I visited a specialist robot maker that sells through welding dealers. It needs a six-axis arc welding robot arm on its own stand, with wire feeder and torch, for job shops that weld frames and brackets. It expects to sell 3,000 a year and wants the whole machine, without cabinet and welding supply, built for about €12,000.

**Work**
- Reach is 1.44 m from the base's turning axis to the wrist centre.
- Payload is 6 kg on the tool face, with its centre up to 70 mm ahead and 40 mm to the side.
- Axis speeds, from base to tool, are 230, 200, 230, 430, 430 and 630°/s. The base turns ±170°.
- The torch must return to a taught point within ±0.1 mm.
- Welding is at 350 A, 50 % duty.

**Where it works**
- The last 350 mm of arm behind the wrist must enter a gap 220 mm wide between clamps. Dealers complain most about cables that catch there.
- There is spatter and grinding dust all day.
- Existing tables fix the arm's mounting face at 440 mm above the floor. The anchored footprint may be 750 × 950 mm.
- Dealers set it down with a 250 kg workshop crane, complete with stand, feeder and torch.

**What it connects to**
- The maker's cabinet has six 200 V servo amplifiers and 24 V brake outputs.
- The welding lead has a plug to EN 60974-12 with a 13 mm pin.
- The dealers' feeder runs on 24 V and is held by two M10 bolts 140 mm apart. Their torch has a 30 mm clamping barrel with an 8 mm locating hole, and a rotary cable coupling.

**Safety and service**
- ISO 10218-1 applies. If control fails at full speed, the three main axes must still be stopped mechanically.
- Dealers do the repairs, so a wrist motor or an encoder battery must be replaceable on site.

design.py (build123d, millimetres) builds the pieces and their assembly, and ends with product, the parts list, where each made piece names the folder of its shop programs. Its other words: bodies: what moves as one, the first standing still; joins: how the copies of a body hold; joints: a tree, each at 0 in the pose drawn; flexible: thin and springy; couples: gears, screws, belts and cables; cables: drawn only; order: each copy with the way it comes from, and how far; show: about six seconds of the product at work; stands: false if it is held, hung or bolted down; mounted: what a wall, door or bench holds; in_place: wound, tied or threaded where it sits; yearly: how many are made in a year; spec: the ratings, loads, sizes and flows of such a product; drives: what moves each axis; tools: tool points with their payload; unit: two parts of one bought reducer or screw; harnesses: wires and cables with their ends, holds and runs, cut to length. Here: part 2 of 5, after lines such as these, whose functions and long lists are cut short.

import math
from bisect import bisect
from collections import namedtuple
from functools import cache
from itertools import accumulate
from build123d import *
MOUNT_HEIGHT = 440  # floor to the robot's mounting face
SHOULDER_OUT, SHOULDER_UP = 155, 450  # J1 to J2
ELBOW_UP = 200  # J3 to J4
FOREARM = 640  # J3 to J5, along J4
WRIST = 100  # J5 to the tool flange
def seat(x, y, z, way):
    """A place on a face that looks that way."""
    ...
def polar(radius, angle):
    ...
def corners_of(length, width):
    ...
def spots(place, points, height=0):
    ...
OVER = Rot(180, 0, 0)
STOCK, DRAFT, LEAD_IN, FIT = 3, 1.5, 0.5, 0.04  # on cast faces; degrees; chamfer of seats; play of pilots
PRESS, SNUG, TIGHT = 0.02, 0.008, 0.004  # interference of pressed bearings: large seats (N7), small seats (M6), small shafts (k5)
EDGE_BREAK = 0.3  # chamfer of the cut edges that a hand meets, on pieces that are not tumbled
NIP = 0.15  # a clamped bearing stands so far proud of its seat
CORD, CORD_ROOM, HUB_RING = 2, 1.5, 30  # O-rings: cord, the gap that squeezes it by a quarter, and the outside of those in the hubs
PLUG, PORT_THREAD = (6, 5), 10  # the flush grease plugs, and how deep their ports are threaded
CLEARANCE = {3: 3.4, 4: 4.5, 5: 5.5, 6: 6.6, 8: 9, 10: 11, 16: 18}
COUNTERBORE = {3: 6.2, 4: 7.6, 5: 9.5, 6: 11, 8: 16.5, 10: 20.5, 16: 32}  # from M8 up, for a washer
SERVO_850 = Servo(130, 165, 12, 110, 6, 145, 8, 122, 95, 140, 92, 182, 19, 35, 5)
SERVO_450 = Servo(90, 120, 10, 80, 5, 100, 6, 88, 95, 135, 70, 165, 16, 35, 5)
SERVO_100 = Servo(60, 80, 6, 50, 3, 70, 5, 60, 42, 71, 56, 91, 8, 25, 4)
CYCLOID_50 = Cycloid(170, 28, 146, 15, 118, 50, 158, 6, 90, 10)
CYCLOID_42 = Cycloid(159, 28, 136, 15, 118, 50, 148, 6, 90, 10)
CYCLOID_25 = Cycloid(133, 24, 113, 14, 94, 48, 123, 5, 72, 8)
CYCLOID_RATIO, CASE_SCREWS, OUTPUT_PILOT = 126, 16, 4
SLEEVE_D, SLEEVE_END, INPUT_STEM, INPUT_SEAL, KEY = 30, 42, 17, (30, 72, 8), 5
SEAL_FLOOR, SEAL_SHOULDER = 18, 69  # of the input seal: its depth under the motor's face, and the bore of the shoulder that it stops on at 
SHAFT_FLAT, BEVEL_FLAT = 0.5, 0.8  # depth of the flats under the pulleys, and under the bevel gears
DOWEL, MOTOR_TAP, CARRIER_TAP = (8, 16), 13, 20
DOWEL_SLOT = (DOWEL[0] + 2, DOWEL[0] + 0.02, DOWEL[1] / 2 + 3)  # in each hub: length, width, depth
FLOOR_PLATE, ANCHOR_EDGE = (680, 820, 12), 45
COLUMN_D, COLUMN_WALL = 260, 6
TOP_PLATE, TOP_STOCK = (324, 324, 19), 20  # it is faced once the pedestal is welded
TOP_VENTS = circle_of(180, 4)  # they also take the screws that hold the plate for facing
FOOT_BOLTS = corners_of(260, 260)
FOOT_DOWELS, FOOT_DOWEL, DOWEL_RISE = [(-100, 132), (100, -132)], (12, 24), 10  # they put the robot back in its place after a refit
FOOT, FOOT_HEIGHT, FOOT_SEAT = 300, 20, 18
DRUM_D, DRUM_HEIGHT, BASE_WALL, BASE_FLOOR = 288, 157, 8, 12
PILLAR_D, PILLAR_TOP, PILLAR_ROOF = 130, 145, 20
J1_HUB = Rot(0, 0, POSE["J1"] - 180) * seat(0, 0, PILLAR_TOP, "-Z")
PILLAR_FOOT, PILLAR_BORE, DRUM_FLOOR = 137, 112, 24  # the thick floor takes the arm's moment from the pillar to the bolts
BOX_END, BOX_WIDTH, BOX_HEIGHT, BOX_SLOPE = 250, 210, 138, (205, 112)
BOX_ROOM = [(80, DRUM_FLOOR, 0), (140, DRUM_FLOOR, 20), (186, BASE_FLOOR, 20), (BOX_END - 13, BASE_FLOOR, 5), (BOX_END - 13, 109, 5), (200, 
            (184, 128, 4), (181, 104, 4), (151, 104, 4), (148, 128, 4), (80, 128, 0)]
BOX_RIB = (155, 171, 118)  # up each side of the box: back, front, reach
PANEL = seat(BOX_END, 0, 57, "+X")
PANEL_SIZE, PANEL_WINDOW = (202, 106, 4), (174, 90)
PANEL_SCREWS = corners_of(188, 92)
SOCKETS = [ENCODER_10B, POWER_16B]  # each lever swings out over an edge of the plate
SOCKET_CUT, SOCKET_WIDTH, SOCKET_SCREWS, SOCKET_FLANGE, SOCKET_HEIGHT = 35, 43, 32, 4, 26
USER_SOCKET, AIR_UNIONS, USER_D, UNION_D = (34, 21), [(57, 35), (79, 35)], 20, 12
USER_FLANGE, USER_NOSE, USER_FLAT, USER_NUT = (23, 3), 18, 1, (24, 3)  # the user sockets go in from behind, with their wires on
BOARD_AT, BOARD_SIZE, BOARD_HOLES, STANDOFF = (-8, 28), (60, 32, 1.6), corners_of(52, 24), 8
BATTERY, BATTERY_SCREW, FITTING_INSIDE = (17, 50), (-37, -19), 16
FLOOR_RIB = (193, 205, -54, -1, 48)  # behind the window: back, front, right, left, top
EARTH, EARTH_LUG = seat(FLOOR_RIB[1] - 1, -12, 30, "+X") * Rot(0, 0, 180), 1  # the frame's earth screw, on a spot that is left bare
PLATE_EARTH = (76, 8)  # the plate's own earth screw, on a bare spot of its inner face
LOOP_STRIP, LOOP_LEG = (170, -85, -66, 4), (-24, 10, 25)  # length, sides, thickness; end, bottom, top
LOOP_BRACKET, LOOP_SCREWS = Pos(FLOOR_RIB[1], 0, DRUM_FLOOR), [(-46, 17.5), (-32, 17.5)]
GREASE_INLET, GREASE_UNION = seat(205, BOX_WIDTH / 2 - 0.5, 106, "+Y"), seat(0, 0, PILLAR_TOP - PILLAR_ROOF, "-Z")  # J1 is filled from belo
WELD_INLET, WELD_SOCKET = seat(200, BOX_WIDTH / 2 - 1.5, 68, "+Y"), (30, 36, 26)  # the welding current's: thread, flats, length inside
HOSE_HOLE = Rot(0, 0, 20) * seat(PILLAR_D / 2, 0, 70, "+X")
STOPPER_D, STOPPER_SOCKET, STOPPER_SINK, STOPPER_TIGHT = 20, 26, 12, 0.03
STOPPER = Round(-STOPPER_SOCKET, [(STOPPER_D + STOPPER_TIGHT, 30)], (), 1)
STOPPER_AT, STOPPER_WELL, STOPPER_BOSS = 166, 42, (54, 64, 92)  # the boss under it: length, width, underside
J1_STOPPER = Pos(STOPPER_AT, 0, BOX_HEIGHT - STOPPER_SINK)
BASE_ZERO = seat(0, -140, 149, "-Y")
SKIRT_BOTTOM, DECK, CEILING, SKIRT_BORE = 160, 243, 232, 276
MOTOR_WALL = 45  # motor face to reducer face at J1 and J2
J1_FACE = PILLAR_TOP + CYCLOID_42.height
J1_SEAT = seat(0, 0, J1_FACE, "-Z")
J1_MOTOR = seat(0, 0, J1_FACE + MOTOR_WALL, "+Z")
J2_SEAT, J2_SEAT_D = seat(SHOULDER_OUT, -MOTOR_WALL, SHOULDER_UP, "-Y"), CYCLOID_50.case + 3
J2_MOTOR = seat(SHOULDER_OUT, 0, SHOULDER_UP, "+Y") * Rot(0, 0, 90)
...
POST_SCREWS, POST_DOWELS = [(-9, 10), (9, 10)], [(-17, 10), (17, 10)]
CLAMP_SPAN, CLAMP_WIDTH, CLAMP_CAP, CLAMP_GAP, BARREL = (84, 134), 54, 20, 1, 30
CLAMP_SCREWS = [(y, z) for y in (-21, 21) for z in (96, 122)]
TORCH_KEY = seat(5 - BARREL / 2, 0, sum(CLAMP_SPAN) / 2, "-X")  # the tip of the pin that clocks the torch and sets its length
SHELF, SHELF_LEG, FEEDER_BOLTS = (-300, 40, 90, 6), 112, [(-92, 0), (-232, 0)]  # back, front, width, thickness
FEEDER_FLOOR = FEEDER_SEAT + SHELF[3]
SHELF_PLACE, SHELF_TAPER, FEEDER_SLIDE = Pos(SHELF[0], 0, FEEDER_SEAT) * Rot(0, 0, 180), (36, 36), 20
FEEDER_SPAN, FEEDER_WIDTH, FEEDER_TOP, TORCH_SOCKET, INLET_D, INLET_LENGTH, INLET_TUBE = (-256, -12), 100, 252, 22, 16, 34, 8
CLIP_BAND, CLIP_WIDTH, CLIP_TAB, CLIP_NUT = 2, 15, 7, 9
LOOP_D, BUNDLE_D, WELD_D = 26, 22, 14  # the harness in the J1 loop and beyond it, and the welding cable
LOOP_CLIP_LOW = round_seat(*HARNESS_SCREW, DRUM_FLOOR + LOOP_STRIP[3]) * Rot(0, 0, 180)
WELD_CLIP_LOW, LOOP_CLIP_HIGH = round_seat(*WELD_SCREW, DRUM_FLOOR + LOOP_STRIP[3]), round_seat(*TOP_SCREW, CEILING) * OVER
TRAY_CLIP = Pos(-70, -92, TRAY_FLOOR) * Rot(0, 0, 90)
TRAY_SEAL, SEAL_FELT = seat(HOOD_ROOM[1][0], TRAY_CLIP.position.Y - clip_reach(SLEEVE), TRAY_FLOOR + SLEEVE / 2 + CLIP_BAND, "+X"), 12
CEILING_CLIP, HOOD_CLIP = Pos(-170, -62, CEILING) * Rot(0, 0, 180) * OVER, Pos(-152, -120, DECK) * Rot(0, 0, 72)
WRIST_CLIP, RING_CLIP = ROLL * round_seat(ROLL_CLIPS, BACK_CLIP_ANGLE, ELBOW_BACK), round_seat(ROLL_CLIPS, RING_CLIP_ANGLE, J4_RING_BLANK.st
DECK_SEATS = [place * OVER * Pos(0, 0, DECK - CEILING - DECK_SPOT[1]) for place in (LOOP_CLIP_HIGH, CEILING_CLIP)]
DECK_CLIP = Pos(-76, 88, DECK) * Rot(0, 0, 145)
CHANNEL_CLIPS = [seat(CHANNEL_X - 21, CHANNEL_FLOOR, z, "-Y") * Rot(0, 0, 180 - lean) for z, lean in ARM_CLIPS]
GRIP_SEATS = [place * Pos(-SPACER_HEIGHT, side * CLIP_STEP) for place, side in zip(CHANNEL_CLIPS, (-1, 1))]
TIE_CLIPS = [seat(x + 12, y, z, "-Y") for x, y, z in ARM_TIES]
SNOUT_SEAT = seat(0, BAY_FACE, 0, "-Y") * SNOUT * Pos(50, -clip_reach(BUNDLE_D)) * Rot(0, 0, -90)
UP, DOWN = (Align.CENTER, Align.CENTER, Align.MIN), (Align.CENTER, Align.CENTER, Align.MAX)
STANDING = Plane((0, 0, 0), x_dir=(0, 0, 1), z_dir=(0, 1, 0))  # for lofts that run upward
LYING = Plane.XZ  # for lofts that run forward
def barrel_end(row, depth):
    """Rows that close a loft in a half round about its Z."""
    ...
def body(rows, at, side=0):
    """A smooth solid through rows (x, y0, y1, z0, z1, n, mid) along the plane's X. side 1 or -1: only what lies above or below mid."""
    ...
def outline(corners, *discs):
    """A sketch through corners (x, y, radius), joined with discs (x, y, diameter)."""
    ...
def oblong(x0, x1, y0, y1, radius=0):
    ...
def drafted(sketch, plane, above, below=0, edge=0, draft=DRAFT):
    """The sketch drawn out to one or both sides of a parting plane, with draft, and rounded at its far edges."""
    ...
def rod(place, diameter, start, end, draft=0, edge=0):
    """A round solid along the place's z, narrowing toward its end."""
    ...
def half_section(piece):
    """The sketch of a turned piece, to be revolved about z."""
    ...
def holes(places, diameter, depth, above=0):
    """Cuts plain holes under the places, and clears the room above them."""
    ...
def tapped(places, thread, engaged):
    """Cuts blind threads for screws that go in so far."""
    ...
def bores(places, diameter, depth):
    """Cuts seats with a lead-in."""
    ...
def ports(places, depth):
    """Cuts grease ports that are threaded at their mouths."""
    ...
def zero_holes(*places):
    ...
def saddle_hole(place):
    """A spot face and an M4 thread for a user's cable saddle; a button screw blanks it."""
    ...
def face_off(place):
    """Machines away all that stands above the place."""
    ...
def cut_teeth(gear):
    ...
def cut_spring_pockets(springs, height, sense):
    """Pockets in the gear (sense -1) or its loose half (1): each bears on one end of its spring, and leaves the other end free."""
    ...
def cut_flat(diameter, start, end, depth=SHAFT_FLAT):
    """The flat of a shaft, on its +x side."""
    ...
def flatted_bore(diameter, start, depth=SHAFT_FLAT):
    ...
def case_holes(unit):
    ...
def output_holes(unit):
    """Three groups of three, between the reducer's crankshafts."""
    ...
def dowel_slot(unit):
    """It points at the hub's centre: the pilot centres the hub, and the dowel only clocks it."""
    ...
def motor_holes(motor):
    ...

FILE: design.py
def cut_drive_seats(reducer_seat, unit, motor_seat, motor, back_bored=False):
    """Both sides of a main joint's wall: the reducer's pilot and threads, and the motor's pilot, threads and seal."""
    bores([reducer_seat], unit.pilot, unit.spigot + CORD_ROOM)
    tapped(spots(reducer_seat, case_holes(unit)), unit.screw, 12)
    if back_bored:
        holes([motor_seat], motor.pilot, motor.spigot + 1)
        holes([motor_seat], SEAL_SHOULDER, MOTOR_WALL)
        mouth = unit.spigot + CORD_ROOM  # the seal goes in from the reducer's side, and the grease presses it onto its shoulder
        bores([reducer_seat * Pos(0, 0, -mouth)], INPUT_SEAL[1], MOTOR_WALL - SEAL_FLOOR + INPUT_SEAL[2] - mouth)
    else:
        bores([motor_seat], motor.pilot, motor.spigot + 1)
        bores([motor_seat * Pos(0, 0, -motor.spigot - 1)], INPUT_SEAL[1], SEAL_FLOOR - motor.spigot - 1)
        holes([motor_seat], INPUT_SEAL[1] - 6, MOTOR_WALL)
    tapped(spots(motor_seat, motor_holes(motor)), motor.screw, 13)


def cut_hub(place, unit, grip):
    """A hub on a reducer's output; the place is on the output face and looks away from the reducer."""
    bores([place * OVER * Pos(0, 0, OUTPUT_PILOT)], unit.output, OUTPUT_PILOT)
    holes([place], HUB_RING, 0, CORD_ROOM)
    holes(spots(place, output_holes(unit), grip), CLEARANCE[unit.out_screw], grip)
    holes(spots(place, output_holes(unit), grip), COUNTERBORE[unit.out_screw], 0, 30)
    extrude(place * dowel_slot(unit), DOWEL_SLOT[2], mode=Mode.SUBTRACT)


# ================================================================ pedestal
def make_floor_plate():
    length, width, thickness = FLOOR_PLATE
    with BuildPart() as plate:
        with BuildSketch():
            RectangleRounded(length, width, 12)
            with Locations(*corners_of(length - 2 * ANCHOR_EDGE, width - 2 * ANCHOR_EDGE)):
                Circle(CLEARANCE[16] / 2, mode=Mode.SUBTRACT)
        extrude(amount=thickness)
        chamfer(plate.faces().sort_by(Axis.Z)[-1].edges(), EDGE_BREAK)
        Hole(15)  # vents the column
    return plate.part


def make_column():
    with BuildPart() as column:
        with BuildSketch():
            Circle(COLUMN_D / 2)
            Circle(COLUMN_D / 2 - COLUMN_WALL, mode=Mode.SUBTRACT)
        extrude(amount=MOUNT_HEIGHT - FLOOR_PLATE[2] - TOP_PLATE[2])
    return column.part


def make_top_plate():
    with BuildPart() as plate:
        with BuildSketch():
            RectangleRounded(*TOP_PLATE[:2], 14)
            with Locations(*FOOT_BOLTS):
                Circle(16 / 2, mode=Mode.SUBTRACT)
            with Locations(*FOOT_DOWELS):
                Circle((FOOT_DOWEL[0] - PRESS) / 2, mode=Mode.SUBTRACT)
            with Locations(*TOP_VENTS):
                Circle(CLEARANCE[6] / 2, mode=Mode.SUBTRACT)
        extrude(amount=TOP_PLATE[2])
    return plate.part


# ================================================================ castings: the form as poured, the room that the cores leave, and the machining
@cache
def base_form():
    parting = Plane.XY.offset(-STOCK)
    with BuildPart() as form:
        add(drafted(oblong(60, BOX_END + 6, -BOX_WIDTH / 2 - 2, BOX_WIDTH / 2 + 2, 8), parting, BOX_HEIGHT + STOCK, edge=4))
        with BuildSketch(Plane.XZ):
            Polygon((BOX_SLOPE[0], BOX_HEIGHT), (2 * BOX_END - BOX_SLOPE[0], 2 * BOX_SLOPE[1] - BOX_HEIGHT), (BOX_END + 40, BOX_HEIGHT + 20),
                    align=None)
        extrude(amount=BOX_WIDTH, both=True, mode=Mode.SUBTRACT)
        add(drafted(oblong(BOX_RIB[0] - 2, BOX_RIB[1] + 2, -BOX_RIB[2], BOX_RIB[2], 7), parting, BOX_HEIGHT + STOCK - 5, edge=2))
        add(rod(Pos(), DRUM_D, -STOCK, DRUM_HEIGHT + STOCK, DRAFT))
        add(drafted(oblong(-FOOT / 2, FOOT / 2, -FOOT / 2, FOOT / 2, 20), parting, FOOT_HEIGHT + STOCK, edge=3))
    return form.part


@cache
def base_room():
    inside, pillar = DRUM_D / 2 - BASE_WALL - 2, PILLAR_D / 2
    with BuildPart() as room:
        revolve(Plane.XZ * outline([(PILLAR_FOOT / 2, DRUM_FLOOR, 6), (inside, DRUM_FLOOR, 6), (inside - 1, DRUM_HEIGHT + 10, 0),
                                    (pillar, DRUM_HEIGHT + 10, 0), (pillar, PILLAR_TOP - PILLAR_ROOF, 0)]), Axis.Z)
        add(rod(Pos(), PILLAR_D + 10, PILLAR_TOP + OUTPUT_PILOT + STOCK, DRUM_HEIGHT + 10))
        extrude(PANEL * Pos(0, 0, 12) * oblong(-PANEL_WINDOW[0] / 2, PANEL_WINDOW[0] / 2, -PANEL_WINDOW[1] / 2, PANEL_WINDOW[1] / 2, 8), -40)
        extrude(Plane.XZ * outline(BOX_ROOM), BOX_WIDTH / 2 - BASE_WALL, both=True)
        add(rod(Pos(), PILLAR_BORE, -10, PILLAR_TOP - PILLAR_ROOF - 2, edge=3))
        add(rod(HOSE_HOLE, 24, -2 * BASE_WALL, BASE_WALL))
        add([rod(clip, 14, 0, -LOOP_STRIP[3] - 4, edge=1.5) for clip in (LOOP_CLIP_LOW, WELD_CLIP_LOW)])  # they clear the tips of the clips' screws
        length, width, underside = STOPPER_BOSS
        add(drafted(oblong(STOPPER_AT - length / 2, STOPPER_AT + length / 2, -width / 2, width / 2, 20), Plane.XY.offset(BOX_HEIGHT), 0,
                    BOX_HEIGHT - underside, edge=8), mode=Mode.SUBTRACT)
        extrude(oblong(*FLOOR_RIB[:4], 2), FLOOR_RIB[4], mode=Mode.SUBTRACT)
    return room.part


def make_base():
    """Foot, drum and connector box. The J1 reducer stands on the pillar, and the harness rolls round it."""
    with BuildPart() as base:
        add(base_form())
        add(base_room(), mode=Mode.SUBTRACT)
        for place in (seat(0, 0, 0, "-Z"), seat(0, 0, DRUM_HEIGHT, "+Z"), PANEL):
            face_off(place)
        holes([Pos(0, 0, PILLAR_TOP + OUTPUT_PILOT)], PILLAR_D + 10, 0, 10)
        cut_hub(J1_HUB, CYCLOID_42, PILLAR_ROOF)
        holes(spots(Pos(), FOOT_BOLTS, FOOT_SEAT), CLEARANCE[16], FOOT_SEAT)
        holes(spots(Pos(), FOOT_BOLTS, FOOT_SEAT), COUNTERBORE[16], 0, 5)
        bores([place * OVER for place in spots(Pos(), FOOT_DOWELS)], FOOT_DOWEL[0] + 0.02, DOWEL_RISE + 2)
        holes([J1_STOPPER], STOPPER_WELL, 0, STOPPER_SINK + 1)
        bores([J1_STOPPER], STOPPER_D, STOPPER_SOCKET)
        tapped(spots(PANEL, PANEL_SCREWS), 5, 9)
        holes([EARTH, GREASE_UNION], 16, 0, 4)
        holes([EARTH], 6, 20)
        ports([GREASE_UNION], PILLAR_ROOF)
        holes(spots(LOOP_BRACKET * AHEAD, LOOP_SCREWS), 5, 20)
        holes([GREASE_INLET], UNION_D, 12)
        holes([WELD_INLET], WELD_SOCKET[1] + 8, 0, 5)
        holes([WELD_INLET], WELD_SOCKET[0], 12)
        zero_holes(BASE_ZERO)
    return base.part


def stopper_boss():
    """Backs the socket of J2's rear stopper, at the upright's edge."""
    with BuildPart() as boss:
        add(rod(J2_STOPPERS[1], J2_BOSS, STOPPER_SINK + 1, -STOPPER_SOCKET - 6, edge=5))
        split(bisect_by=Plane.YZ.offset(J2_BOSS_FLAT))
    return boss.part


def stop_lug():
    """Hangs under the skirt's nose, and blends into a wider rib."""
    inner, outer, width, underside = STOP_LUG
    levels = ((underside, 0), (SKIRT_BOTTOM - LUG_BLEND, 0.3), (SKIRT_BOTTOM + 1, LUG_BLEND + 0.5), (SKIRT_ROWS[2][0], LUG_BLEND + 2), (DECK - 6, 0))
    return Solid.make_loft([(Plane.XY.offset(z) * oblong(inner - grow, outer + grow / 1.2, -width / 2 - grow, width / 2 + grow, 4 + grow)).wire()
                            for z, grow in levels], ruled=True)


@cache
def turret_form():
    (foot_x, foot_z), (top_x, top_z) = GUARD_SLOPE
    with BuildPart() as guard:  # the wall round the motors
        add(body(GUARD_ROWS, STANDING, side=1))
        add(body([(z + 2 * (k - 1), x0 + GUARD_WALL, x1 - GUARD_WALL, y0, y1 - GUARD_WALL, n, mid - 1)
                  for k, (z, x0, x1, y0, y1, n, mid) in enumerate(GUARD_ROWS)], STANDING, side=1), mode=Mode.SUBTRACT)
        extrude(Plane.XZ * outline([(-200, foot_z - 20, 0), (foot_x - 26, foot_z - 20, 0), (top_x, top_z, 0), (-200, top_z, 0)]), 200, both=True,
                mode=Mode.SUBTRACT)
    with BuildPart() as form:
        extrude(Plane.XZ.offset(-STOCK) * outline(UPRIGHT, (SHOULDER_OUT, SHOULDER_UP, SHOULDER_D)), MOTOR_WALL + 2 * STOCK)
        fillet(form.faces().filter_by(Plane.XZ).edges(), 8)
        add(body(SKIRT_ROWS, STANDING))
        add(drafted(outline(HOOD), Plane.XY.offset(SKIRT_ROWS[2][0]), DECK - SKIRT_ROWS[2][0], SKIRT_ROWS[2][0] - SKIRT_BOTTOM - 2, edge=7))
        add(body(FLANK_ROWS, STANDING, side=-1))
        add(guard.part)
        add(stop_lug())
        add(stopper_boss())
        add(rod(LIFT_LUG, 36, -40, 0, 5, 3))
    return form.part


@cache
def turret_room():
    with BuildPart() as room:
        revolve(Plane.XZ * outline([(0, 140, 0), (SKIRT_BORE / 2, 140, 0), (SKIRT_BORE / 2, CEILING, 4), (J1_BOSS_D / 2, CEILING, 4),
                                    (J1_BOSS_D / 2, J1_FACE - STOCK, 0), (0, J1_FACE - STOCK, 0)]), Axis.Z)
        add(drafted(oblong(-88, 47, -160, -70, 10), Plane.XY.offset(DECK), 0, DECK - TRAY_FLOOR + TRAY_WALL, edge=8, draft=0),
            mode=Mode.SUBTRACT)  # the tray's underside is rounded where the loops roll onto it
        extrude(Plane.XY.offset(SKIRT_BOTTOM + 10) * outline(HOOD_ROOM), CEILING - SKIRT_BOTTOM - 10)
        extrude(Plane.XY.offset(SKIRT_BOTTOM + 10) * outline(CORNER_ROOM), TRAY_FLOOR - TRAY_WALL - SKIRT_BOTTOM - 10)
        extrude(Plane.XY.offset(TRAY_FLOOR) * outline(TRAY), 80)
        add(body(FLANK_ROOM_ROWS, STANDING))
        add([rod(place, RISER_D, CEILING - DECK - 12, 10) for place in (RISER, WELD_RISER)])
        add(rod(Pos(), MOTOR_WELL_D, 470, DECK + 1, edge=3))
        add(stopper_boss(), mode=Mode.SUBTRACT)
        extrude(HATCH * oblong(-HATCH_WINDOW[0] / 2, HATCH_WINDOW[0] / 2, -HATCH_WINDOW[1] / 2, HATCH_WINDOW[1] / 2, 12), 16, both=True)
        with Locations(J1_SEAT, J2_SEAT):
            add(make_round(*DRIVE_CORE))
    return room.part


def make_turret():
    """Turns on J1; carries the J1 motor in its well, and the J2 motor and reducer on its upright."""
    with BuildPart() as turret:
        add(turret_form())
        add(turret_room(), mode=Mode.SUBTRACT)
        holes([J1_SEAT], J1_BOSS_D + 10, 0, 5)
        holes([J1_MOTOR], SERVO_450.corner + 2, 0, 10)
        holes([J2_SEAT], J2_SEAT_D, 0, 10)
        extrude(Plane.XZ * oblong(0, 300, J2_STEP, 600), -10, mode=Mode.SUBTRACT)
        cut_drive_seats(J1_SEAT, CYCLOID_42, J1_MOTOR, SERVO_450, back_bored=True)
        cut_drive_seats(J2_SEAT, CYCLOID_50, J2_MOTOR, SERVO_850)
        ports([J1_VENT], 30)
        ports([J2_VENT], 62)
        holes(J2_STOPPERS, J2_WELL, 0, STOPPER_SINK + 10)
        bores(J2_STOPPERS, STOPPER_D, STOPPER_SOCKET)
        face_off(HATCH)
        holes(spots(HATCH, HATCH_SCREWS), 5, 12)
        holes([*spots(Pos(), GUARD_SCREWS, DECK)], 8, DECK - CEILING + 1, 1)
        holes([LOOP_CLIP_HIGH, CEILING_CLIP], CLEARANCE[6], DECK - CEILING + 1, 1)
        holes(DECK_SEATS, DECK_SPOT[0], 0, DECK_SPOT[1] + 1)
        holes([TRAY_CLIP, HOOD_CLIP, DECK_CLIP], 6, DECK - CEILING + 1, 1)
        holes(spots(Pos(), TRAY_SCREWS, DECK), 4, DECK - CEILING + 1, 1)
        holes(EYEBOLTS, *EYEBOLT, 1)
        saddle_hole(TURRET_SADDLE)
        zero_holes(*TURRET_ZEROS)
    return turret.part


@cache
def lower_arm_form():
    rows = [(*row, ARM_PARTING) for row in ARM_ROWS]
    with BuildPart() as form:
        add(body([*barrel_end(rows[0], rows[0][2]), *rows[1:-1], *barrel_end(rows[-1], -rows[-1][2])[::-1]], STANDING))
        for x, z, width, height, tip in ARM_LUGS:
            add(drafted(oblong(x - width / 2, x + width / 2, z - height / 2, z + height / 2, 7), Plane.XZ.offset(-ARM_PARTING), 0, tip - ARM_PARTING,
                        edge=3, draft=3))
    return form.part


@cache
def lower_arm_room():
    back, front, roof, bevel = CHANNEL_X - CHANNEL_WIDTH / 2, CHANNEL_X + CHANNEL_WIDTH / 2, CHANNEL_FLOOR - CHANNEL_DEPTH, 12
    channel = outline([(x, y, 6) for x, y in ((back, CHANNEL_FLOOR), (back, roof + bevel), (back + bevel, roof), (front - bevel, roof),
                                              (front, roof + bevel), (front, CHANNEL_FLOOR))])
    with BuildPart() as room:
        extrude(Plane.XY.offset(CHANNEL_SPAN[0]) * channel, CHANNEL_SPAN[1] - CHANNEL_SPAN[0])
        for low, high in ((CHANNEL_SPAN[0], CHANNEL_ROOF[0]), (CHANNEL_ROOF[1], CHANNEL_SPAN[1])):
            extrude(Plane.XZ.offset(10 - CHANNEL_FLOOR) * oblong(back - 1, front + 1, low, high, 22), 60)
        for low, high in ((CHANNEL_SPAN[0], CHANNEL_BACK[0]), (CHANNEL_BACK[1], CHANNEL_SPAN[1])):
            extrude(Plane.XZ.offset(-CHANNEL_FLOOR) * oblong(back - 30, CHANNEL_X, low, high), 70)
        add(drafted(oblong(back + 1, front - 1, *HOLLOW_SPAN, 20), Plane.XZ.offset(8 - CHANNEL_FLOOR), 0, HOLLOW_FLOOR - CHANNEL_FLOOR + 8, edge=12))
    return room.part


def make_lower_arm():
    """Bowed and hollow: the harness runs through its middle, from the J2 hub to the J3 hub."""
    with BuildPart() as arm:
        add(lower_arm_form())
        add(lower_arm_room(), mode=Mode.SUBTRACT)
        for hub, unit, grip in ((J2_HUB, CYCLOID_50, J2_GRIP), (J3_HUB, CYCLOID_25, J3_GRIP)):
            holes([hub * OVER * Pos(0, 0, OUTPUT_PILOT)], unit.case + 6, 0, 12)
            cut_hub(hub, unit, grip)
            holes([hub * Pos(0, 0, grip + 6)], 6, grip + 6)  # grease port
            holes([hub * Pos(0, 0, grip + 6)], PORT_RECESS, 0, 20)
        tapped([*CHANNEL_CLIPS, *GRIP_SEATS], 6, 10)
        holes(TIE_CLIPS, TIE_SEAT, 0, 5)
        holes(TIE_CLIPS, 6, 16)
        zero_holes(*ARM_ZEROS)
    return arm.part


@cache
def elbow_form():
    with BuildPart() as form:
        add(drafted(outline(NECK, (0, 0, ELBOW_D)), Plane.XZ, -ELBOW_SIDE, J3_MOTOR_FACE + STOCK, edge=12))
        add(body(NECK_ROWS, STANDING))
        add(rod(ROLL, BARREL_D, ELBOW_BACK - STOCK, ELBOW_FRONT + STOCK))
        add(drafted(offset(outline([(x + (2 if x > ELBOW_BACK else -2), z, r) for x, z, r in BAY]), STOCK + 0.5, mode=Mode.PRIVATE),
                    Plane.XZ.offset(1), STOCK - BAY_FACE - 1))
    return form.part


@cache
def elbow_room():
    with BuildPart() as room:
        add(rod(ROLL, BARREL_D - 2 * ELBOW_WALL, ELBOW_BACK + 9, BULKHEAD - 1, edge=4))
        add(rod(ROLL, BACK_BORE, ELBOW_BACK - 12, ELBOW_BACK + 20))
        add(rod(ROLL, ROLL_SEALS[0][0] - 4, BULKHEAD - 10, ELBOW_FRONT + 12))
        extrude(ROLL * Pos(*PINION_AT, ELBOW_BACK - 12) * oblong(-MOTOR_NOTCH, MOTOR_NOTCH / 2, -MOTOR_NOTCH / 2, MOTOR_NOTCH / 2, 9), 40)
        extrude(Plane.XZ.offset(20) * outline(BAY_ROOM), -BAY_FACE - 8)
        extrude(Plane.XZ.offset(-BAY_FACE - SADDLE_THICKNESS) * outline(SADDLE), 30, mode=Mode.SUBTRACT)
        with Locations(J3_SEAT):
            add(make_round(*J3_CORE))
        add(drafted(outline(NECK_ROOM), Plane.XZ, -ELBOW_SIDE - ELBOW_WALL - 1, J3_MOTOR_FACE - 6))
        add(drafted(outline(J3_ROOM), Plane.XZ, -ELBOW_SIDE - 21, J3_MOTOR_FACE - 8))
    return room.part


def gearhead_seat():
    """The floor of the cut that faces the bulkhead from the side."""
    half, height = GEARHEAD_D / 2, ELBOW_UP + PINION_AT[1]
    return Plane.XZ.offset(-PINION_AT[0] - half - 1) * oblong(BULKHEAD - 17, BULKHEAD, height - half - SEAT_CORNER, height + half + SEAT_CORNER,
                                                              SEAT_CORNER)


def make_elbow_housing():
    """The J3 drive sits in its drum, the J4 drive in its side bay; the torch cable passes its barrel."""
    front, drive = ROLL * Pos(0, 0, ELBOW_FRONT), ROLL * Pos(*PINION_AT, ELBOW_FRONT)
    with BuildPart() as elbow:
        add(elbow_form())
        add(elbow_room(), mode=Mode.SUBTRACT)
        face_off(front)
        face_off(seat(0, BAY_FACE, 0, "-Y"))
        extrude(Plane.XZ * oblong(-120, ELBOW_BACK, FEEDER_SEAT, 320), 130, both=True, mode=Mode.SUBTRACT)
        holes([J3_SEAT], CYCLOID_25.case + 3, 0, 40)
        holes([J3_MOTOR], SERVO_450.corner + 6, 0, 10)
        cut_drive_seats(J3_SEAT, CYCLOID_25, J3_MOTOR, SERVO_450)
        ports([J3_VENT], 30)
        holes(J3_PADS, PAD_SEAT, 0, 14)
        tapped(J3_PADS, 10, 14)
        holes([J3_OUTLET], RISER_D + 8, 0, 24)
        bores([J3_OUTLET], RISER_D, 12)
        extrude(gearhead_seat(), 70, mode=Mode.SUBTRACT)
        bores([front], ROLL_SEALS[0][1], ROLL_SEALS[0][2] + 0.5)
        holes([front], ROLL_SEALS[0][1] - 4, 20)
        bores([drive], GEARHEAD_PILOT, 14)
        holes(spots(drive, GEARHEAD_SCREWS), CLEARANCE[4], 14)
        holes(spots(drive, GEARHEAD_SCREWS), COUNTERBORE[4], 5)
        holes(spots(front, ROLL_DOWELS), 4, 8)
        holes(spots(front, ROLL_SCREWS), 5, 11)
        holes(spots(BACK, BACK_SCREWS), 4, 12)
        tapped(spots(Pos(), FEEDER_SCREWS, FEEDER_SEAT), 6, 14)
        tapped(spots(seat(0, BAY_FACE, 0, "-Y"), BAY_SCREWS), 4, 6)
        holes([SNOUT_SEAT], 6, SADDLE_THICKNESS)
        zero_holes(ELBOW_ZERO)
    return elbow.part

@cache
def gear_case_form():
    with BuildPart() as form:
        add(drafted(outline([(0, -80, 0), (BAY_FACE, -80, 34), (BAY_FACE, 84, 30), (0, 84, 0)]), Plane.XY.offset(ELBOW_FRONT - 2), 28, edge=14,
                    draft=4))
        add(rod(Pos(), BARREL_D + 2, ELBOW_FRONT - 2, CASE_FRONT + 2, DRAFT))
    return form.part


@cache
def gear_case_room():
    return rod(Pos(), 122, ELBOW_FRONT - 10, CASE_FRONT + 10)


def make_gear_case():
    """Closes the J4 gears, and seats the crossed roller bearing."""
    back, front = Pos(0, 0, ELBOW_FRONT), Pos(0, 0, CASE_FRONT - NIP)
    with BuildPart() as case:
        add(gear_case_form())
        face_off(back * OVER)
        face_off(front)
        holes([front], 134, 40)
        holes([back], 138, 0, 15)
        bores([front], ROLL_BEARING[1] + FIT, ROLL_BEARING[2] - NIP)
        holes(J4_PORTS, PLUG[0], 12, 1)
        holes(spots(back, [PINION_AT]), 53, 0, 15.5)
        holes(spots(back, [PINION_AT]), 27, 0, 21)
        holes(spots(back, ROLL_SCREWS), CLEARANCE[5], 0, 40)
        holes(spots(back, ROLL_DOWELS), 4.02, 0, 8)
    return case.part


def side_outline(grow=0):
    with BuildSketch() as sketch:
        add(outline(SIDE, (FOREARM, 0, PRONG_D)))
        fillet([v for v in sketch.vertices() if 590 < v.X < 635], 30)
        if grow:
            offset(amount=grow)
    return sketch.sketch


@cache
def forearm_form():
    with BuildPart() as form:
        add(drafted(side_outline(2), Plane.XZ, SIDE_FACE + 2, SIDE_FACE + 2, draft=1.2))
        add(rod(AHEAD, ROOT_D, ROOT_FACE - 2, 284, 8, 8))
        add(body(KEEL_ROWS, LYING))
    return form.part


@cache
def forearm_room():
    with BuildPart() as room:
        extrude(outline(FORK), 120, both=True)
        extrude(oblong(FORK_RELIEF[0] - 10, 750, FORK[0][1] - FORK_RELIEF[1], FORK[2][1] + FORK_RELIEF[1], 20), 120, both=True)
        add([rod(prong, FORK_BOSS_FOOT, face + 4, face - 2, FORK_BOSS_SLOPE) for prong, face in FORK_FACES], mode=Mode.SUBTRACT)
        extrude(Plane.XY.offset(TUNNEL_ROOF) * oblong(TUNNEL_START - 4, 520, -TUNNEL_WIDTH / 2, TUNNEL_WIDTH / 2, 22), -110)
        add(rod(AHEAD, ROLL_BORE, ROOT_FACE - 12, TUNNEL_START + 2, edge=3))
        add(rod(AHEAD, THROAT_D, TUNNEL_START, TUNNEL_START + THROAT_LENGTH, THROAT_TAPER))
        extrude(Plane.XZ * outline(CHAMBER), PLATE_SEAT - 9, both=True)
        extrude(Plane.XZ * outline([(276, 28, 3), (302, 28, 0), (302, 62, 0), (276, 44, 3)]), 19, both=True)
        add(rod(Pos(*TIE_BRIDGE[:2]), TIE_BRIDGE[2], 24, 100), mode=Mode.SUBTRACT)
        extrude(Plane.XZ * outline(TUNNEL_MOUTH), TUNNEL_WIDTH / 2, both=True)
        for x, z in ((J5_MOTOR_X, J5_BELT.rise), (J6_MOTOR_X, J6_BELT.rise)):
            extrude(Plane.XZ * oblong(x - WINDOW / 2, x + WINDOW / 2, z - WINDOW / 2 + 1, z + WINDOW / 2 - 1, 8), SIDE_FACE + 12, both=True)
    return room.part


def plate_outline(grow=0):
    length, width = MOTOR_PLATE[0] / 2 + grow, MOTOR_PLATE[1] / 2 + grow
    return outline([(a * x, b * y, PLATE_CORNER) for a, b, flip in ((1, 1, 1), (-1, 1, -1), (-1, -1, 1), (1, -1, -1))
                    for x, y in ((length, 8 + grow), (width, width))[::flip]])


def make_forearm():
    """The wrist motors lie across its root; their belts run down the prongs, the torch cable between them."""
    root = AHEAD * Pos(0, 0, ROOT_FACE)
    with BuildPart() as forearm:
        add(forearm_form())
        add(forearm_room(), mode=Mode.SUBTRACT)
        add(prong_pocket(), mode=Mode.SUBTRACT)
        face_off(root * OVER)
        bores([root * OVER], J4_FLANGE.outside[-1][0] + 3 * FIT, 2)
        tapped([place * OVER for place in spots(root, ROOT_SCREWS, 2)], 6, 12)
        holes(spots(root, ROOT_DOWEL, 2), 4.02, 0, 8)
        for side, way in ((-1, "-Y"), (1, "+Y")):
            face_off(seat(0, side * SIDE_FACE, 0, way))
            tapped([seat(x, side * SIDE_FACE, z, way) for x, z in SIDE_SCREWS], 4, 6)
        holes([seat(x, SIDE_FACE, z, "+Y") for x, z in SIDE_SCREWS if x > FORK_RELIEF[0]], 4, 12)
        for prong, face in FORK_FACES:
            holes([prong * Pos(0, 0, face)], FORK_BOSS + 4, 4)
        for plate in (J5_PLATE, J6_PLATE):
            extrude(plate * plate_outline(2), 20, mode=Mode.SUBTRACT)
            tapped(spots(plate, PLATE_SLOTS), 4, 9.5)
        holes([RIGHT_PRONG * Pos(0, 0, HUB_SEAT)], 86, 0, 20)
        bores([RIGHT_PRONG * Pos(0, 0, HUB_SEAT)], HUB_PILOT, 12)
        holes(spots(RIGHT_PRONG, HUB_SCREWS, HUB_SEAT), 4, 12)
        bores([LEFT_PRONG * Pos(0, 0, SIDE_FACE)], BEARING_55[1], SIDE_FACE - PIVOT_BEARING + PIVOT_FLOAT)
        holes([LEFT_PRONG * Pos(0, 0, SIDE_FACE)], KEEPER[0], 15)
        holes(spots(LEFT_PRONG, KEEPER_SCREWS, SIDE_FACE), 3, 15)
        holes(spots(LINER_PLACE * AHEAD, LINER_SCREWS), 4, 12)
        extrude(TROUGH_SEAT * oblong(*TROUGH_RECESS), 20, mode=Mode.SUBTRACT)
        tapped(spots(TROUGH_SEAT, TROUGH_SCREWS), 4, 6)
        saddle_hole(ROOT_SADDLE)
        zero_holes(*FOREARM_ZEROS)
    return forearm.part


def prong_pocket():
    return drafted(outline(PRONG_POCKET), Plane.XZ.offset(SIDE_FACE + 3), 0, SIDE_FACE + 3 - PLATE_SEAT, edge=4, draft=4)


@cache
def wrist_form():
    half, (x, z) = HEAD_HEIGHT / 2 + 1, polar(CHEEK_D / 2, 98)
    return drafted(outline([(x, -z, 0), (HEAD_TOP, -half, 30), (HEAD_FACE + 4, -half, 3), (HEAD_FACE + 4, half, 3), (HEAD_TOP, half, 30), (x, z, 0)],
                           (0, 0, CHEEK_D)), Plane.XZ, CHEEKS[0] + 2, CHEEKS[1] + 2, draft=1.2)


@cache
def wrist_room():
    with BuildPart() as room:
        extrude(oblong(-60, HEAD_TOP - CABLE_LIP, -CABLE_GAP / 2, CABLE_GAP / 2, 5), 65, both=True)
        add(rod(AHEAD, CABLE_GAP - 4, 30, HEAD_FACE + 14))
        fillet(room.edges(Select.NEW), LIP_RADIUS)
    return room.part


def make_wrist_body():
    """The J5 reducer drives its right cheek; the J6 bevel gears and shaft lie in the left one."""
    right, left, face = RIGHT * Pos(0, 0, CHEEKS[0]), LEFT * Pos(0, 0, CHEEKS[1]), AHEAD * Pos(0, 0, HEAD_FACE)
    with BuildPart() as wrist:
        add(wrist_form())
        add(wrist_room(), mode=Mode.SUBTRACT)
        for place in (right, left, face):
            face_off(place)
        bores([right], BEARING_60[1] - PRESS, CHEEKS[0] - J5_HUB.start)
        holes([right], 72, CHEEKS[0] - J5_HUB.start + 0.5)
        holes([right], 48, CHEEKS[0] - WAVE_FLOOR)
        holes([right], WAVE_BORE, 26)
        holes(spots(right, FLEX_SCREWS), 3, 26)
        bores([left], TRUNNION_PILOT, 31)
        ports([BEVEL_PORT, WRIST_VENTS[0]], 26)
        ports(WRIST_VENTS[1:], 14)
        tapped(spots(left, TRUNNION_SCREWS), 3, 5)
        holes([face], 84, 10)
        bores([face * Pos(0, 0, -10)], J6_SEALS[0][1], J6_SEALS[0][2])
        holes([face], 63, HEAD_FACE - HEAD_TOP)
        holes([face * Pos(J6_OFFSET, 0)], NUT_THREAD, HEAD_FACE - NUT_FLOOR)
        bores([AHEAD * Pos(J6_OFFSET, 0, NUT_FLOOR)], BEARING_8[1] - SNUG, NUT_FLOOR - BEARING_NUT.start + BEARING_8[2])
        holes([face * Pos(J6_OFFSET, 0)], 13, HEAD_FACE - 12)
        tapped(spots(face, HOUSING_SCREWS), 5, 9)
        holes(spots(face, HOUSING_DOWELS), 4, 8)
    return wrist.part


# ================================================================ die-cast covers: each lies with its rim on z = 0
def scallops(points, diameter, start):
    """The recesses for a cover's screws, or the bosses behind them."""
    return [rod(Pos(x, y), diameter + 2 * (60 - start) * math.tan(math.radians(3)), 60, start, 3) for x, y in points]


@cache
def side_cover_form():
    with BuildPart() as form:
        add(drafted(side_outline(), Plane.XY, SIDE_COVER_HEIGHT, edge=7, draft=4))
        add(scallops(SIDE_SCREWS, 10.5, COVER_SEAT), mode=Mode.SUBTRACT)
    return form.part


@cache
def side_cover_room():
    with BuildPart() as room:
        add(drafted(side_outline(-COVER_WALL), Plane.XY, SIDE_COVER_HEIGHT - COVER_WALL, edge=4.5, draft=4))
        add(scallops(SIDE_SCREWS, 14.5, -1), mode=Mode.SUBTRACT)
    return room.part


def make_right_cover():
    with BuildPart() as cover:
        add(side_cover_form())
        add(side_cover_room(), mode=Mode.SUBTRACT)
        holes(spots(Pos(), SIDE_SCREWS, COVER_SEAT), CLEARANCE[4], COVER_SEAT)
    return cover.part


def make_left_cover():
    with BuildPart() as cover:
        add(make_right_cover())
        mirror(about=Plane.XZ, mode=Mode.REPLACE)
    return cover.part


@cache
def elbow_cover_form():
    length, width, height = SNOUT_SIZE
    with BuildPart() as form:
        add(drafted(outline([(x, y, 32) for x, y, _ in BAY]), Plane.XY, BAY_COVER_HEIGHT, edge=15, draft=20))
        x, y, radius = BAY[3]  # a flat corner lies over the motor's notch
        add(drafted(oblong(x - 0.5, x + 50, y - 60, y + 0.5, radius), Plane.XY, COVER_WALL, draft=4))
        add(drafted(oblong(0, length, -width / 2, width / 2, 14), Plane(SNOUT), height, edge=10, draft=4))
        add(scallops(BAY_SCREWS, 10.5, COVER_SEAT), mode=Mode.SUBTRACT)
    return form.part


def snout_section(grow=0):
    half, top = SLEEVE / 2 + CLIP_BAND + grow, SNOUT_SIZE[2] - 3 + grow
    return outline([(-half - 3, 0, 0), (half + 3, 0, 0), (half + 0.5, top, 12), (-half - 0.5, top, 12)])


@cache
def elbow_cover_room():
    with BuildPart() as room:
        add(drafted(offset(outline([(x, y, 32) for x, y, _ in BAY]), -3, mode=Mode.PRIVATE), Plane.XY, BAY_COVER_HEIGHT - 3, edge=12, draft=20))
        extrude(SNOUT * seat(-4, 0, 0, "+X") * snout_section(), SNOUT_SIZE[0] - 12)
        add(drafted(oblong(0, ELBOW_BACK, 90, 160, 2), Plane.XY, SNOUT_RELIEF, draft=3))
        add(scallops(BAY_SCREWS, 15, -1), mode=Mode.SUBTRACT)
    return room.part


def make_elbow_cover():
    with BuildPart() as cover:
        add(elbow_cover_form())
        add(elbow_cover_room(), mode=Mode.SUBTRACT)
        holes(spots(Pos(), BAY_SCREWS, COVER_SEAT), CLEARANCE[4], COVER_SEAT)
    return cover.part


@cache
def cable_guard_form():
    with BuildPart() as form:
        add(body(TROUGH_ROWS, Plane.XY, side=-1))
        face_off(TROUGH_SEAT * OVER)
        extrude(TROUGH_SEAT * outline(TROUGH_RIM), COVER_WALL)
    return form.part


@cache
def cable_guard_room():
    """Open above and at both ends."""
    return body([(x + reach, y0 + COVER_WALL, y1 - COVER_WALL, z0 + COVER_WALL, z1, n, mid + 1)
                 for reach, (x, y0, y1, z0, z1, n, mid) in zip((-3, 0, 0, 3), TROUGH_ROWS)], Plane.XY, side=-1)


def make_cable_guard():
    """Keeps the torch cable from catching under the forearm; it is drawn in the forearm's frame."""
    with BuildPart() as guard:
        add(cable_guard_form())
        add(cable_guard_room(), mode=Mode.SUBTRACT)
        holes(spots(TROUGH_SEAT, TROUGH_SCREWS, COVER_WALL), CLEARANCE[4], COVER_WALL)
    return guard.part


# ================================================================ sheet and milled pieces
def make_connector_plate():
    with BuildPart() as plate:
        with BuildSketch():
            RectangleRounded(*PANEL_SIZE[:2], 5)
            for socket in SOCKETS:
                with Locations(socket.place):
                    RectangleRounded(SOCKET_CUT, socket.cut, 2, mode=Mode.SUBTRACT)
                    with Locations(*corners_of(SOCKET_SCREWS, socket.screws)):
                        Circle(4 / 2, mode=Mode.SUBTRACT)
            add(Pos(*USER_SOCKET) * flatted_bore(USER_D + 0.3, 0, USER_FLAT), mode=Mode.SUBTRACT)
            for points, diameter in ((PANEL_SCREWS, CLEARANCE[5]), (AIR_UNIONS, UNION_D), ([BATTERY_SCREW, PLATE_EARTH], 4)):
                with Locations(*points):
                    Circle(diameter / 2, mode=Mode.SUBTRACT)
            with Locations(BOARD_AT), Locations(*BOARD_HOLES):
                Circle(3 / 2, mode=Mode.SUBTRACT)
        extrude(amount=PANEL_SIZE[2])
    return plate.part


def make_battery_board():
    """Feeds the six encoders from the cell; a spare socket takes the new cell before the old one comes out."""
    with BuildPart() as board:
        with BuildSketch():
            Rectangle(*BOARD_SIZE[:2])
            with Locations(*BOARD_HOLES):
                Circle(3.2 / 2, mode=Mode.SUBTRACT)
        extrude(amount=BOARD_SIZE[2])
    return board.part


def angle_section(foot, height, thickness, radius=BEND_RADIUS):
    """A bent angle: the leg stands in front of x = 0 and the foot points to -x."""
    return Plane.XZ * outline([(-foot, 0, 0), (thickness, 0, radius + thickness), (thickness, height, 0), (0, height, 0),
                               (0, thickness, radius), (-foot, thickness, 0)])


def make_loop_bracket():
    """The two J1 loops are clipped to it on the bench; it then slides in through the base's window, where its screws are in reach."""
    (length, right, left, thickness), (end, bottom, top) = LOOP_STRIP, LOOP_LEG
    with BuildPart() as bracket:
        extrude(Pos(0, right) * angle_section(length, top, thickness, thickness), left - right, dir=(0, 1, 0))
        extrude(Plane.YZ * outline([(right, bottom, 0), (end, bottom, 4), (end, top, 4), (right, top, 0)]), thickness)
        holes(spots(seat(thickness, 0, 0, "+X"), LOOP_SCREWS), CLEARANCE[5], thickness)
        holes([LOOP_BRACKET.inverse() * clip for clip in (LOOP_CLIP_LOW, WELD_CLIP_LOW)], 6, thickness)
    return bracket.part


def make_hatch_cover():
    with BuildPart() as cover:
        with BuildSketch():
            RectangleRounded(*HATCH_COVER[:2], 8)
            with Locations(*HATCH_SCREWS):
                Circle(CLEARANCE[5] / 2, mode=Mode.SUBTRACT)
        extrude(amount=HATCH_COVER[2])
    return cover.part


def make_tray_cover():
    """Roofs the end of the tray, so that no spatter falls into the turret."""
    with BuildPart() as cover:
        extrude(oblong(*TRAY_COVER[:4], 5), TRAY_COVER[4])
        holes(spots(Pos(), TRAY_SCREWS), CLEARANCE[4], 0, TRAY_COVER[4])
    return cover.part


def make_tray_seal():
    """Glued into the tray, it shuts it round the harness, under the cover. It is slit with a knife when it is fitted"""
    _, y, z = TRAY_SEAL.position
    with BuildPart() as seal:
        with BuildSketch():
            add(oblong(TRAY[0][1] - y - 0.5, TRAY[2][1] - y + 0.5, TRAY_FLOOR - z, DECK - z + 1))
            Circle(BUNDLE_D / 2, mode=Mode.SUBTRACT)
        extrude(amount=SEAL_FELT)
    return seal.part


def make_tunnel_liner():
    """The torch cable slides on it, and not on the casting, where it bears on the tunnel's roof and mouth."""
    length, height, width, thickness = LINER
    with BuildPart() as liner:
        extrude(angle_section(length, height, thickness, MOUTH_RADIUS), width / 2, both=True)
        holes(spots(AHEAD, LINER_SCREWS, thickness), CLEARANCE[4], thickness)
    return liner.part


def make_shipping_bracket():
    (width, height, thickness), (arch_width, arch_height) = GUARD_SIZE, GUARD_ARCH
    with BuildPart() as bracket:
        extrude(angle_section(GUARD_FOOT, height, thickness), width / 2, both=True)
        fillet(bracket.edges().filter_by(Axis.X).group_by(Axis.Z)[-1], CORNER)
        extrude(Plane.YZ * oblong(-arch_width / 2, arch_width / 2, -20, arch_height, CORNER), GUARD_FOOT, both=True, mode=Mode.SUBTRACT)
        holes(spots(seat(thickness, 0, 0, "+X"), GUARD_EYES), GUARD_EYE_D, thickness)
        holes(spots(Pos(-GUARD_AT, 0), GUARD_SCREWS, thickness), CLEARANCE[8], thickness)
    return bracket.part


def feeder_bracket_blank():
    """As cut, bent and tapped, before its edges are broken."""
    back, front, width, thickness = SHELF
    with BuildPart() as bracket:
        extrude(angle_section(front - back, SHELF_LEG, thickness), width / 2, both=True)
        with BuildSketch(Plane.YZ):
            for side in (-1, 1):
                add(outline([(side * width / 2, SHELF_TAPER[0], 0), (side * width / 2, SHELF_LEG, 0), (side * SHELF_TAPER[1] / 2, SHELF_LEG, 0)]))
        extrude(amount=thickness, mode=Mode.SUBTRACT)
        holes([seat(thickness, 0, ELBOW_UP - FEEDER_SEAT, "+X")], INLET_D, thickness)
        holes(spots(SHELF_PLACE.inverse(), FEEDER_SCREWS, FEEDER_FLOOR), CLEARANCE[6], thickness)
        with BuildSketch():
            with Locations(*[(back - x, y) for x, y in FEEDER_BOLTS]):
                SlotCenterToCenter(FEEDER_SLIDE, CLEARANCE[10])
        extrude(amount=thickness, mode=Mode.SUBTRACT)
    return bracket.part


def make_feeder_bracket():
    """Lies with its foot toward -x; it is turned round on the elbow."""
    with BuildPart() as bracket:
        add(feeder_bracket_blank())
        skin = [face for face in bracket.faces() if face.area > 1.5 * SHELF[2] * SHELF[3] and face.bounding_box().size.Y > SHELF[2] - 1]
        rims = [edge for face in skin for edge in face.outer_wire().edges()]
        chamfer([edge for edge in rims if rims.count(edge) == 1], EDGE_BREAK)
    return bracket.part


def make_back_plate():
    with BuildPart() as plate:
        with BuildSketch():
            Circle(BACK_PLATE[0] / 2)
            add(outline(BACK_EAR))
            add(Pos(*BACK_SOCKET) * flatted_bore(USER_D + 0.3, 0, USER_FLAT), mode=Mode.SUBTRACT)
            for points, diameter in (([(0, 0)], GUIDE_TUBE[0] + 0.2), (BACK_SCREWS, CLEARANCE[4]), (BACK_UNIONS, UNION_D), ([BACK_CLIP], 4)):
                with Locations(*points):
                    Circle(diameter / 2, mode=Mode.SUBTRACT)
        extrude(amount=BACK_PLATE[1])
    return plate.part


def make_guide_tube():
    """Keeps the torch cable from the wrist harness, which winds round it."""
    diameter, wall, length = GUIDE_TUBE
    with BuildPart() as tube:
        Cylinder(diameter / 2, length, align=UP)
        Hole(diameter / 2 - wall)
    return tube.part


def make_dust_ring():
    """Lies in the forearm's root before the guide tube, and keeps spatter and dust from the wrist harness and the motors' plugs."""
    bore, flat, thickness = DUST_RING
    with BuildPart() as ring:
        with BuildSketch():
            Circle(ROLL_BORE / 2)
            Circle(bore / 2, mode=Mode.SUBTRACT)
            split(bisect_by=Plane.XZ.offset(-flat))
        extrude(amount=thickness)
    return ring.part


def make_motor_plate():
    with BuildPart() as plate:
        with BuildSketch():
            add(plate_outline())
            Circle(SERVO_100.pilot / 2 + 0.15, mode=Mode.SUBTRACT)
            with Locations(*motor_holes(SERVO_100)):
                Circle(SERVO_100.screw / 2, mode=Mode.SUBTRACT)
            with Locations(*PLATE_SLOTS):  # the plate slides to tension its belt
                SlotCenterToCenter(3, CLEARANCE[4], mode=Mode.SUBTRACT)
        extrude(amount=MOTOR_PLATE[2])
    return plate.part


def make_bearing_keeper():
    bore, outside, thickness = KEEPER
    with BuildPart() as keeper:
        with BuildSketch() as sketch:
            Circle(outside / 2)
            with Locations(*KEEPER_SCREWS):
                Circle(4.5)
            Circle(bore / 2, mode=Mode.SUBTRACT)
            with Locations(*KEEPER_SCREWS):
                Circle(CLEARANCE[3] / 2, mode=Mode.SUBTRACT)
        extrude(sketch.sketch, thickness)
    return keeper.part


def make_pivot_shim():
    """It is cut from a range of shim stock, 0.2 to 0.8 thick."""
    with BuildPart() as shim:
        with BuildSketch():
            Circle(BEARING_55[1] / 2 - 0.15)
            Circle(KEEPER[0] / 2, mode=Mode.SUBTRACT)
        extrude(amount=PIVOT_SHIM)
    return shim.part


def make_j6_housing():
    """Seats the tool flange's angular contact bearings, back to back. They are ground as a pair: clamping their rings flush preloads them."""
    top = Pos(0, 0, HOUSING_FACE - NIP)
    with BuildPart() as housing:
        with BuildSketch(Plane.XY.offset(HEAD_FACE)) as sketch:
            add(oblong(-CHEEKS[0], CHEEKS[1], -HEAD_HEIGHT / 2, HEAD_HEIGHT / 2, 15))
            with Locations(HOUSING_BOSS[:2]):
                Circle(HOUSING_BOSS[2] / 2)
            fillet(sketch.vertices().sort_by_distance((*HOUSING_BOSS[:2], 0))[:2], 10)
        extrude(amount=HOUSING_FACE - NIP - HEAD_FACE)
        bores([top], BEARING_60[1], 2 * BEARING_60[2] - NIP)
        holes([top], 73, HOUSING_FACE - HEAD_FACE)
        holes(spots(top, HOUSING_SCREWS), CLEARANCE[5], HOUSING_FACE - HEAD_FACE)
        holes(spots(top, HOUSING_SCREWS), COUNTERBORE[5], 6 - NIP)
        tapped(spots(top, RETAINER_SCREWS), 3, 5)
        holes(spots(Pos(), HOUSING_DOWELS, HEAD_FACE), 4.02, 0, 8)
        bores([seat(J6_OFFSET, 0, HEAD_FACE, "-Z")], NEEDLE_OD - PRESS, NEEDLE_START + NEEDLE_L - HEAD_FACE)
        holes([seat(J6_OFFSET, 0, HEAD_FACE, "-Z")], NEEDLE_OD - 2, 17)
        holes([J6_PORT], PLUG[0], 8)
        holes([J6_PORT], 3, CHEEKS[1] - J6_OFFSET)
        zero_holes(HOUSING_ZERO)
    return housing.part


def make_torch_holder():
    (back, front, width), (start, end), (foot, top, toe, ankle) = POST, CLAMP_SPAN, POST_FOOT
    side = [(foot / 2, top, 2), (foot / 2, toe, 8), (width / 2, ankle, 12), (width / 2, start, 8), (CLAMP_WIDTH / 2, start, 3), (CLAMP_WIDTH / 2, end, 3)]
    with BuildPart() as holder:
        extrude(Plane.YZ.offset(back) * outline([*side, *((-y, z, r) for y, z, r in side[::-1])]), -back - CLAMP_GAP / 2)
        with Locations((front, 0, start)):
            Box(50, 100, 100, align=(Align.MIN, Align.CENTER, Align.MAX), mode=Mode.SUBTRACT)
        holes([Pos(0, 0, end)], BARREL, end - start)
        holes(spots(POST_FACE, POST_SCREWS), CLEARANCE[6], front - back)
        holes(spots(POST_FACE, POST_SCREWS, back - front), COUNTERBORE[6], 0, POST_SINK)
        holes(spots(POST_FACE, POST_DOWELS), 4.02, 7)
        holes([TORCH_KEY], DOWEL[0], 0, -back)
        tapped(spots(seat(-CLAMP_GAP / 2, 0, 0, "+X"), CLAMP_SCREWS), 5, 12)
    return holder.part


def make_clamp_cap():
    start, end = CLAMP_SPAN
    with BuildPart() as cap:
        extrude(Plane.XY.offset(start) * outline([(CLAMP_GAP / 2, -CLAMP_WIDTH / 2, 0), (CLAMP_CAP, -CLAMP_WIDTH / 2, 1.5),
                                                  (CLAMP_CAP, CLAMP_WIDTH / 2, 1.5), (CLAMP_GAP / 2, CLAMP_WIDTH / 2, 0)]), end - start)
        holes([Pos(0, 0, end)], BARREL, end - start)
        holes(spots(seat(CLAMP_CAP, 0, 0, "+X"), CLAMP_SCREWS), CLEARANCE[5], CLAMP_CAP)
    return cap.part


# ================================================================ turned pieces and gears
def make_stopper():
    with BuildPart() as stopper:
        revolve(half_section(STOPPER), Axis.Z)
    return stopper.part


def make_j4_ring_gear():
    with BuildPart() as gear:
        revolve(half_section(J4_RING_BLANK), Axis.Z)
        cut_teeth(J4_RING)
        holes(spots(Pos(), ROOT_SCREWS, RING_SEAT), CLEARANCE[6], 0, 30)
        holes(spots(Pos(), ROOT_SCREWS, RING_SEAT), 10.4, 10)
        tapped(spots(Pos(), RING_SCREWS, J4_RING_BLANK.outside[-1][1]), 5, 8)
        tapped([RING_CLIP], 4, 6)
    return gear.part


def make_j4_flange():
    with BuildPart() as flange:
        revolve(half_section(J4_FLANGE), Axis.Z)
        holes(spots(Pos(), ROOT_SCREWS, J4_FLANGE.start), CLEARANCE[6], 0, 30)
        holes(spots(Pos(), RING_SCREWS, FLANGE_SEAT), CLEARANCE[5], 30)
        holes(spots(Pos(), RING_SCREWS, FLANGE_SEAT), COUNTERBORE[5], 0, 10)
        holes(spots(Pos(), ROOT_DOWEL, J4_FLANGE.outside[-1][1]), 4, 8)
    return flange.part


def make_j4_retainer():
    with BuildPart() as retainer:
        revolve(half_section(J4_RETAINER), Axis.Z)
        holes(spots(Pos(), ROLL_SCREWS, CASE_FRONT), CLEARANCE[5], 0, 10)
        zero_holes(RETAINER_ZERO)
    return retainer.part


def make_j4_scissor_gear():
    """The loose half of the J4 pinion: it turns on the pinion's hub, under the washer."""
    with BuildPart() as gear:
        revolve(half_section(J4_SCISSOR_BLANK), Axis.Z)
        cut_teeth(J4_SCISSOR)
        cut_spring_pockets(J4_SPRINGS, J4_SCISSOR.start, 1)
    return gear.part


def make_j4_pinion():
    with BuildPart() as gear:
        revolve(half_section(J4_PINION_BLANK), Axis.Z)
        cut_teeth(J4_PINION)
        cut_spring_pockets(J4_SPRINGS, J4_PINION.end, -1)
        with Locations((0, 0, J4_PINION.start)):
            Box(PINION_KEYWAY, KEY, 20, align=(Align.MIN, Align.CENTER, Align.MIN), mode=Mode.SUBTRACT)
    return gear.part


def coil(springs):
    with BuildPart() as spring:
        Cylinder(springs.outer / 2, springs.fitted, align=UP)
        Hole(springs.outer / 2 - springs.wire)
    return spring.part


def make_j4_gear_spring():
    return coil(J4_SPRINGS)


def make_j6_gear_spring():
    return coil(J6_SPRINGS)


def make_j5_hub():
    """Fixed in the right prong: it slides into the wrist's bearing by hand, and holds the circular spline."""
    with BuildPart() as hub:
        revolve(half_section(J5_HUB), Axis.Z)
        holes(spots(Pos(), HUB_SCREWS, HUB_FACE), CLEARANCE[4], HUB_FACE - HUB_SEAT)
        tapped(spots(Pos(), SPLINE_SCREWS, WAVE_SEAT), 3, 5.5)
    return hub.part


def make_j5_cap():
    with BuildPart() as cap:
        revolve(half_section(J5_CAP), Axis.Z)
        holes(spots(Pos(), HUB_SCREWS, CAP_FACE), CLEARANCE[4], CAP_FACE - HUB_FACE)
        holes(J5_PORTS, PLUG[0], 8)
    return cap.part


def make_j5_shaft():
    with BuildPart() as shaft:
        revolve(half_section(J5_SHAFT), Axis.Z)
        for start, end in J5_FLATS:
            cut_flat(8, start, end)
        tapped([Pos(0, 0, SHAFT_END)], 4, 6)
    return shaft.part


def make_flexspline_clamp():
    with BuildPart() as clamp:
        revolve(half_section(FLEX_CLAMP), Axis.Z)
        holes(spots(Pos(), FLEX_SCREWS, CLAMP_FACE), CLEARANCE[3], 7)
    return clamp.part


def make_trunnion():
    """Fixed to the wrist's left cheek: it turns in the prong, and carries the J6 cross shaft."""
    with BuildPart() as trunnion:
        revolve(half_section(TRUNNION), Axis.Z)
        holes(spots(Pos(), TRUNNION_SCREWS, TRUNNION_SEAT), CLEARANCE[3], 12)
        holes(spots(Pos(), TRUNNION_SCREWS, TRUNNION_SEAT), COUNTERBORE[3], 0, 5)
    return trunnion.part

def make_pivot_spacer():
    """Faced to suit its bearing, so that the trunnion nips the inner ring as it seats on the cheek. The pivot's play is set by the shim."""
    with BuildPart() as spacer:
        revolve(half_section(PIVOT_SPACER), Axis.Z)
    return spacer.part


def make_bevel_spacer():
    """Faced at assembly to the bevel wheel's mounting distance; it takes the thrust of the teeth to the bearing."""
    with BuildPart() as spacer:
        revolve(half_section(BEVEL_SPACER), Axis.Z)
    return spacer.part


def make_bearing_nut():
    """Clamps the outer ring of the pinion shaft's ball bearing onto its shoulder, and takes the thrust of the bevel teeth."""
    with BuildPart() as nut:
        revolve(half_section(BEARING_NUT), Axis.Z)
        with BuildSketch(Plane.XY.offset(BEARING_NUT.start)):
            RegularPolygon(NUT_KEY / 2 + 0.05, 6, major_radius=False)
        extrude(amount=BEARING_NUT.outside[-1][1] - BEARING_NUT.start, mode=Mode.SUBTRACT)
    return nut.part


def make_cross_shaft():
    with BuildPart() as shaft:
        revolve(half_section(CROSS_SHAFT), Axis.Z)
        cut_flat(6, CROSS_SHAFT.start, CROSS_SHAFT.outside[0][1], BEVEL_FLAT)
        cut_flat(8, TRUNNION_NOSE[1] + 0.2, CROSS_END, BEVEL_FLAT)
        tapped([Pos(0, 0, CROSS_END)], 4, 6)
        tapped([Pos(0, 0, CROSS_SHAFT.start) * OVER], 3, 5)
    return shaft.part


def make_j6_pinion_shaft():
    with BuildPart() as shaft:
        revolve(half_section(J6_SHAFT), Axis.Z)
        cut_teeth(J6_PINION)
        cut_flat(8, J6_SHAFT.start, BEVEL_SPACER.start + 1, BEVEL_FLAT)
    return shaft.part


def make_j6_ring_gear():
    with BuildPart() as gear:
        revolve(half_section(J6_RING_BLANK), Axis.Z)
        cut_teeth(J6_RING)
        cut_spring_pockets(J6_SPRINGS, J6_RING.end, -1)
        holes(spots(Pos(), J6_RING_SCREWS, J6_RING_BLANK.start), CLEARANCE[3], 0, 25)
    return gear.part


def make_j6_scissor_gear():
    """The loose half of the J6 ring gear: it turns between that and the bearing's inner ring."""
    with BuildPart() as gear:
        revolve(half_section(J6_SCISSOR_BLANK), Axis.Z)
        cut_teeth(J6_SCISSOR)
        cut_spring_pockets(J6_SPRINGS, J6_SCISSOR.start, 1)
    return gear.part


def make_tool_flange():
    with BuildPart() as flange:
        revolve(half_section(TOOL_FLANGE), Axis.Z)
        tapped([place * OVER for place in spots(Pos(), J6_RING_SCREWS, TOOL_FLANGE.start)], 3, 9)
        tapped(spots(Pos(), TOOL_SCREWS, WRIST), 4, 7)
        holes(spots(Pos(), [TOOL_DOWEL], WRIST), 4.02, 7)
        zero_holes(FLANGE_ZERO)
    return flange.part


def make_j6_retainer():
    with BuildPart() as retainer:
        revolve(half_section(J6_RETAINER), Axis.Z)
        holes(spots(Pos(), RETAINER_SCREWS, HOUSING_FACE), CLEARANCE[3], 0, 10)
        zero_holes(J6_ZERO)
    return retainer.part


def make_flywheel():
    """Adds inertia to the J6 motor."""
    with BuildPart() as wheel:
        revolve(half_section(FLYWHEEL), Axis.Z)
        holes([seat(0, 0, FLYWHEEL_SCREW, "+X")], 4, 0, 25)
    return wheel.part


def make_insulator():
    """Keeps the welding current from the arm."""
    with BuildPart() as disc:
        revolve(half_section(INSULATOR), Axis.Z)
        holes(spots(Pos(), TOOL_SCREWS), CLEARANCE[4], 0, 5)
        holes(spots(Pos(), [TOOL_DOWEL]), 4.1, 0, 5)
    return disc.part
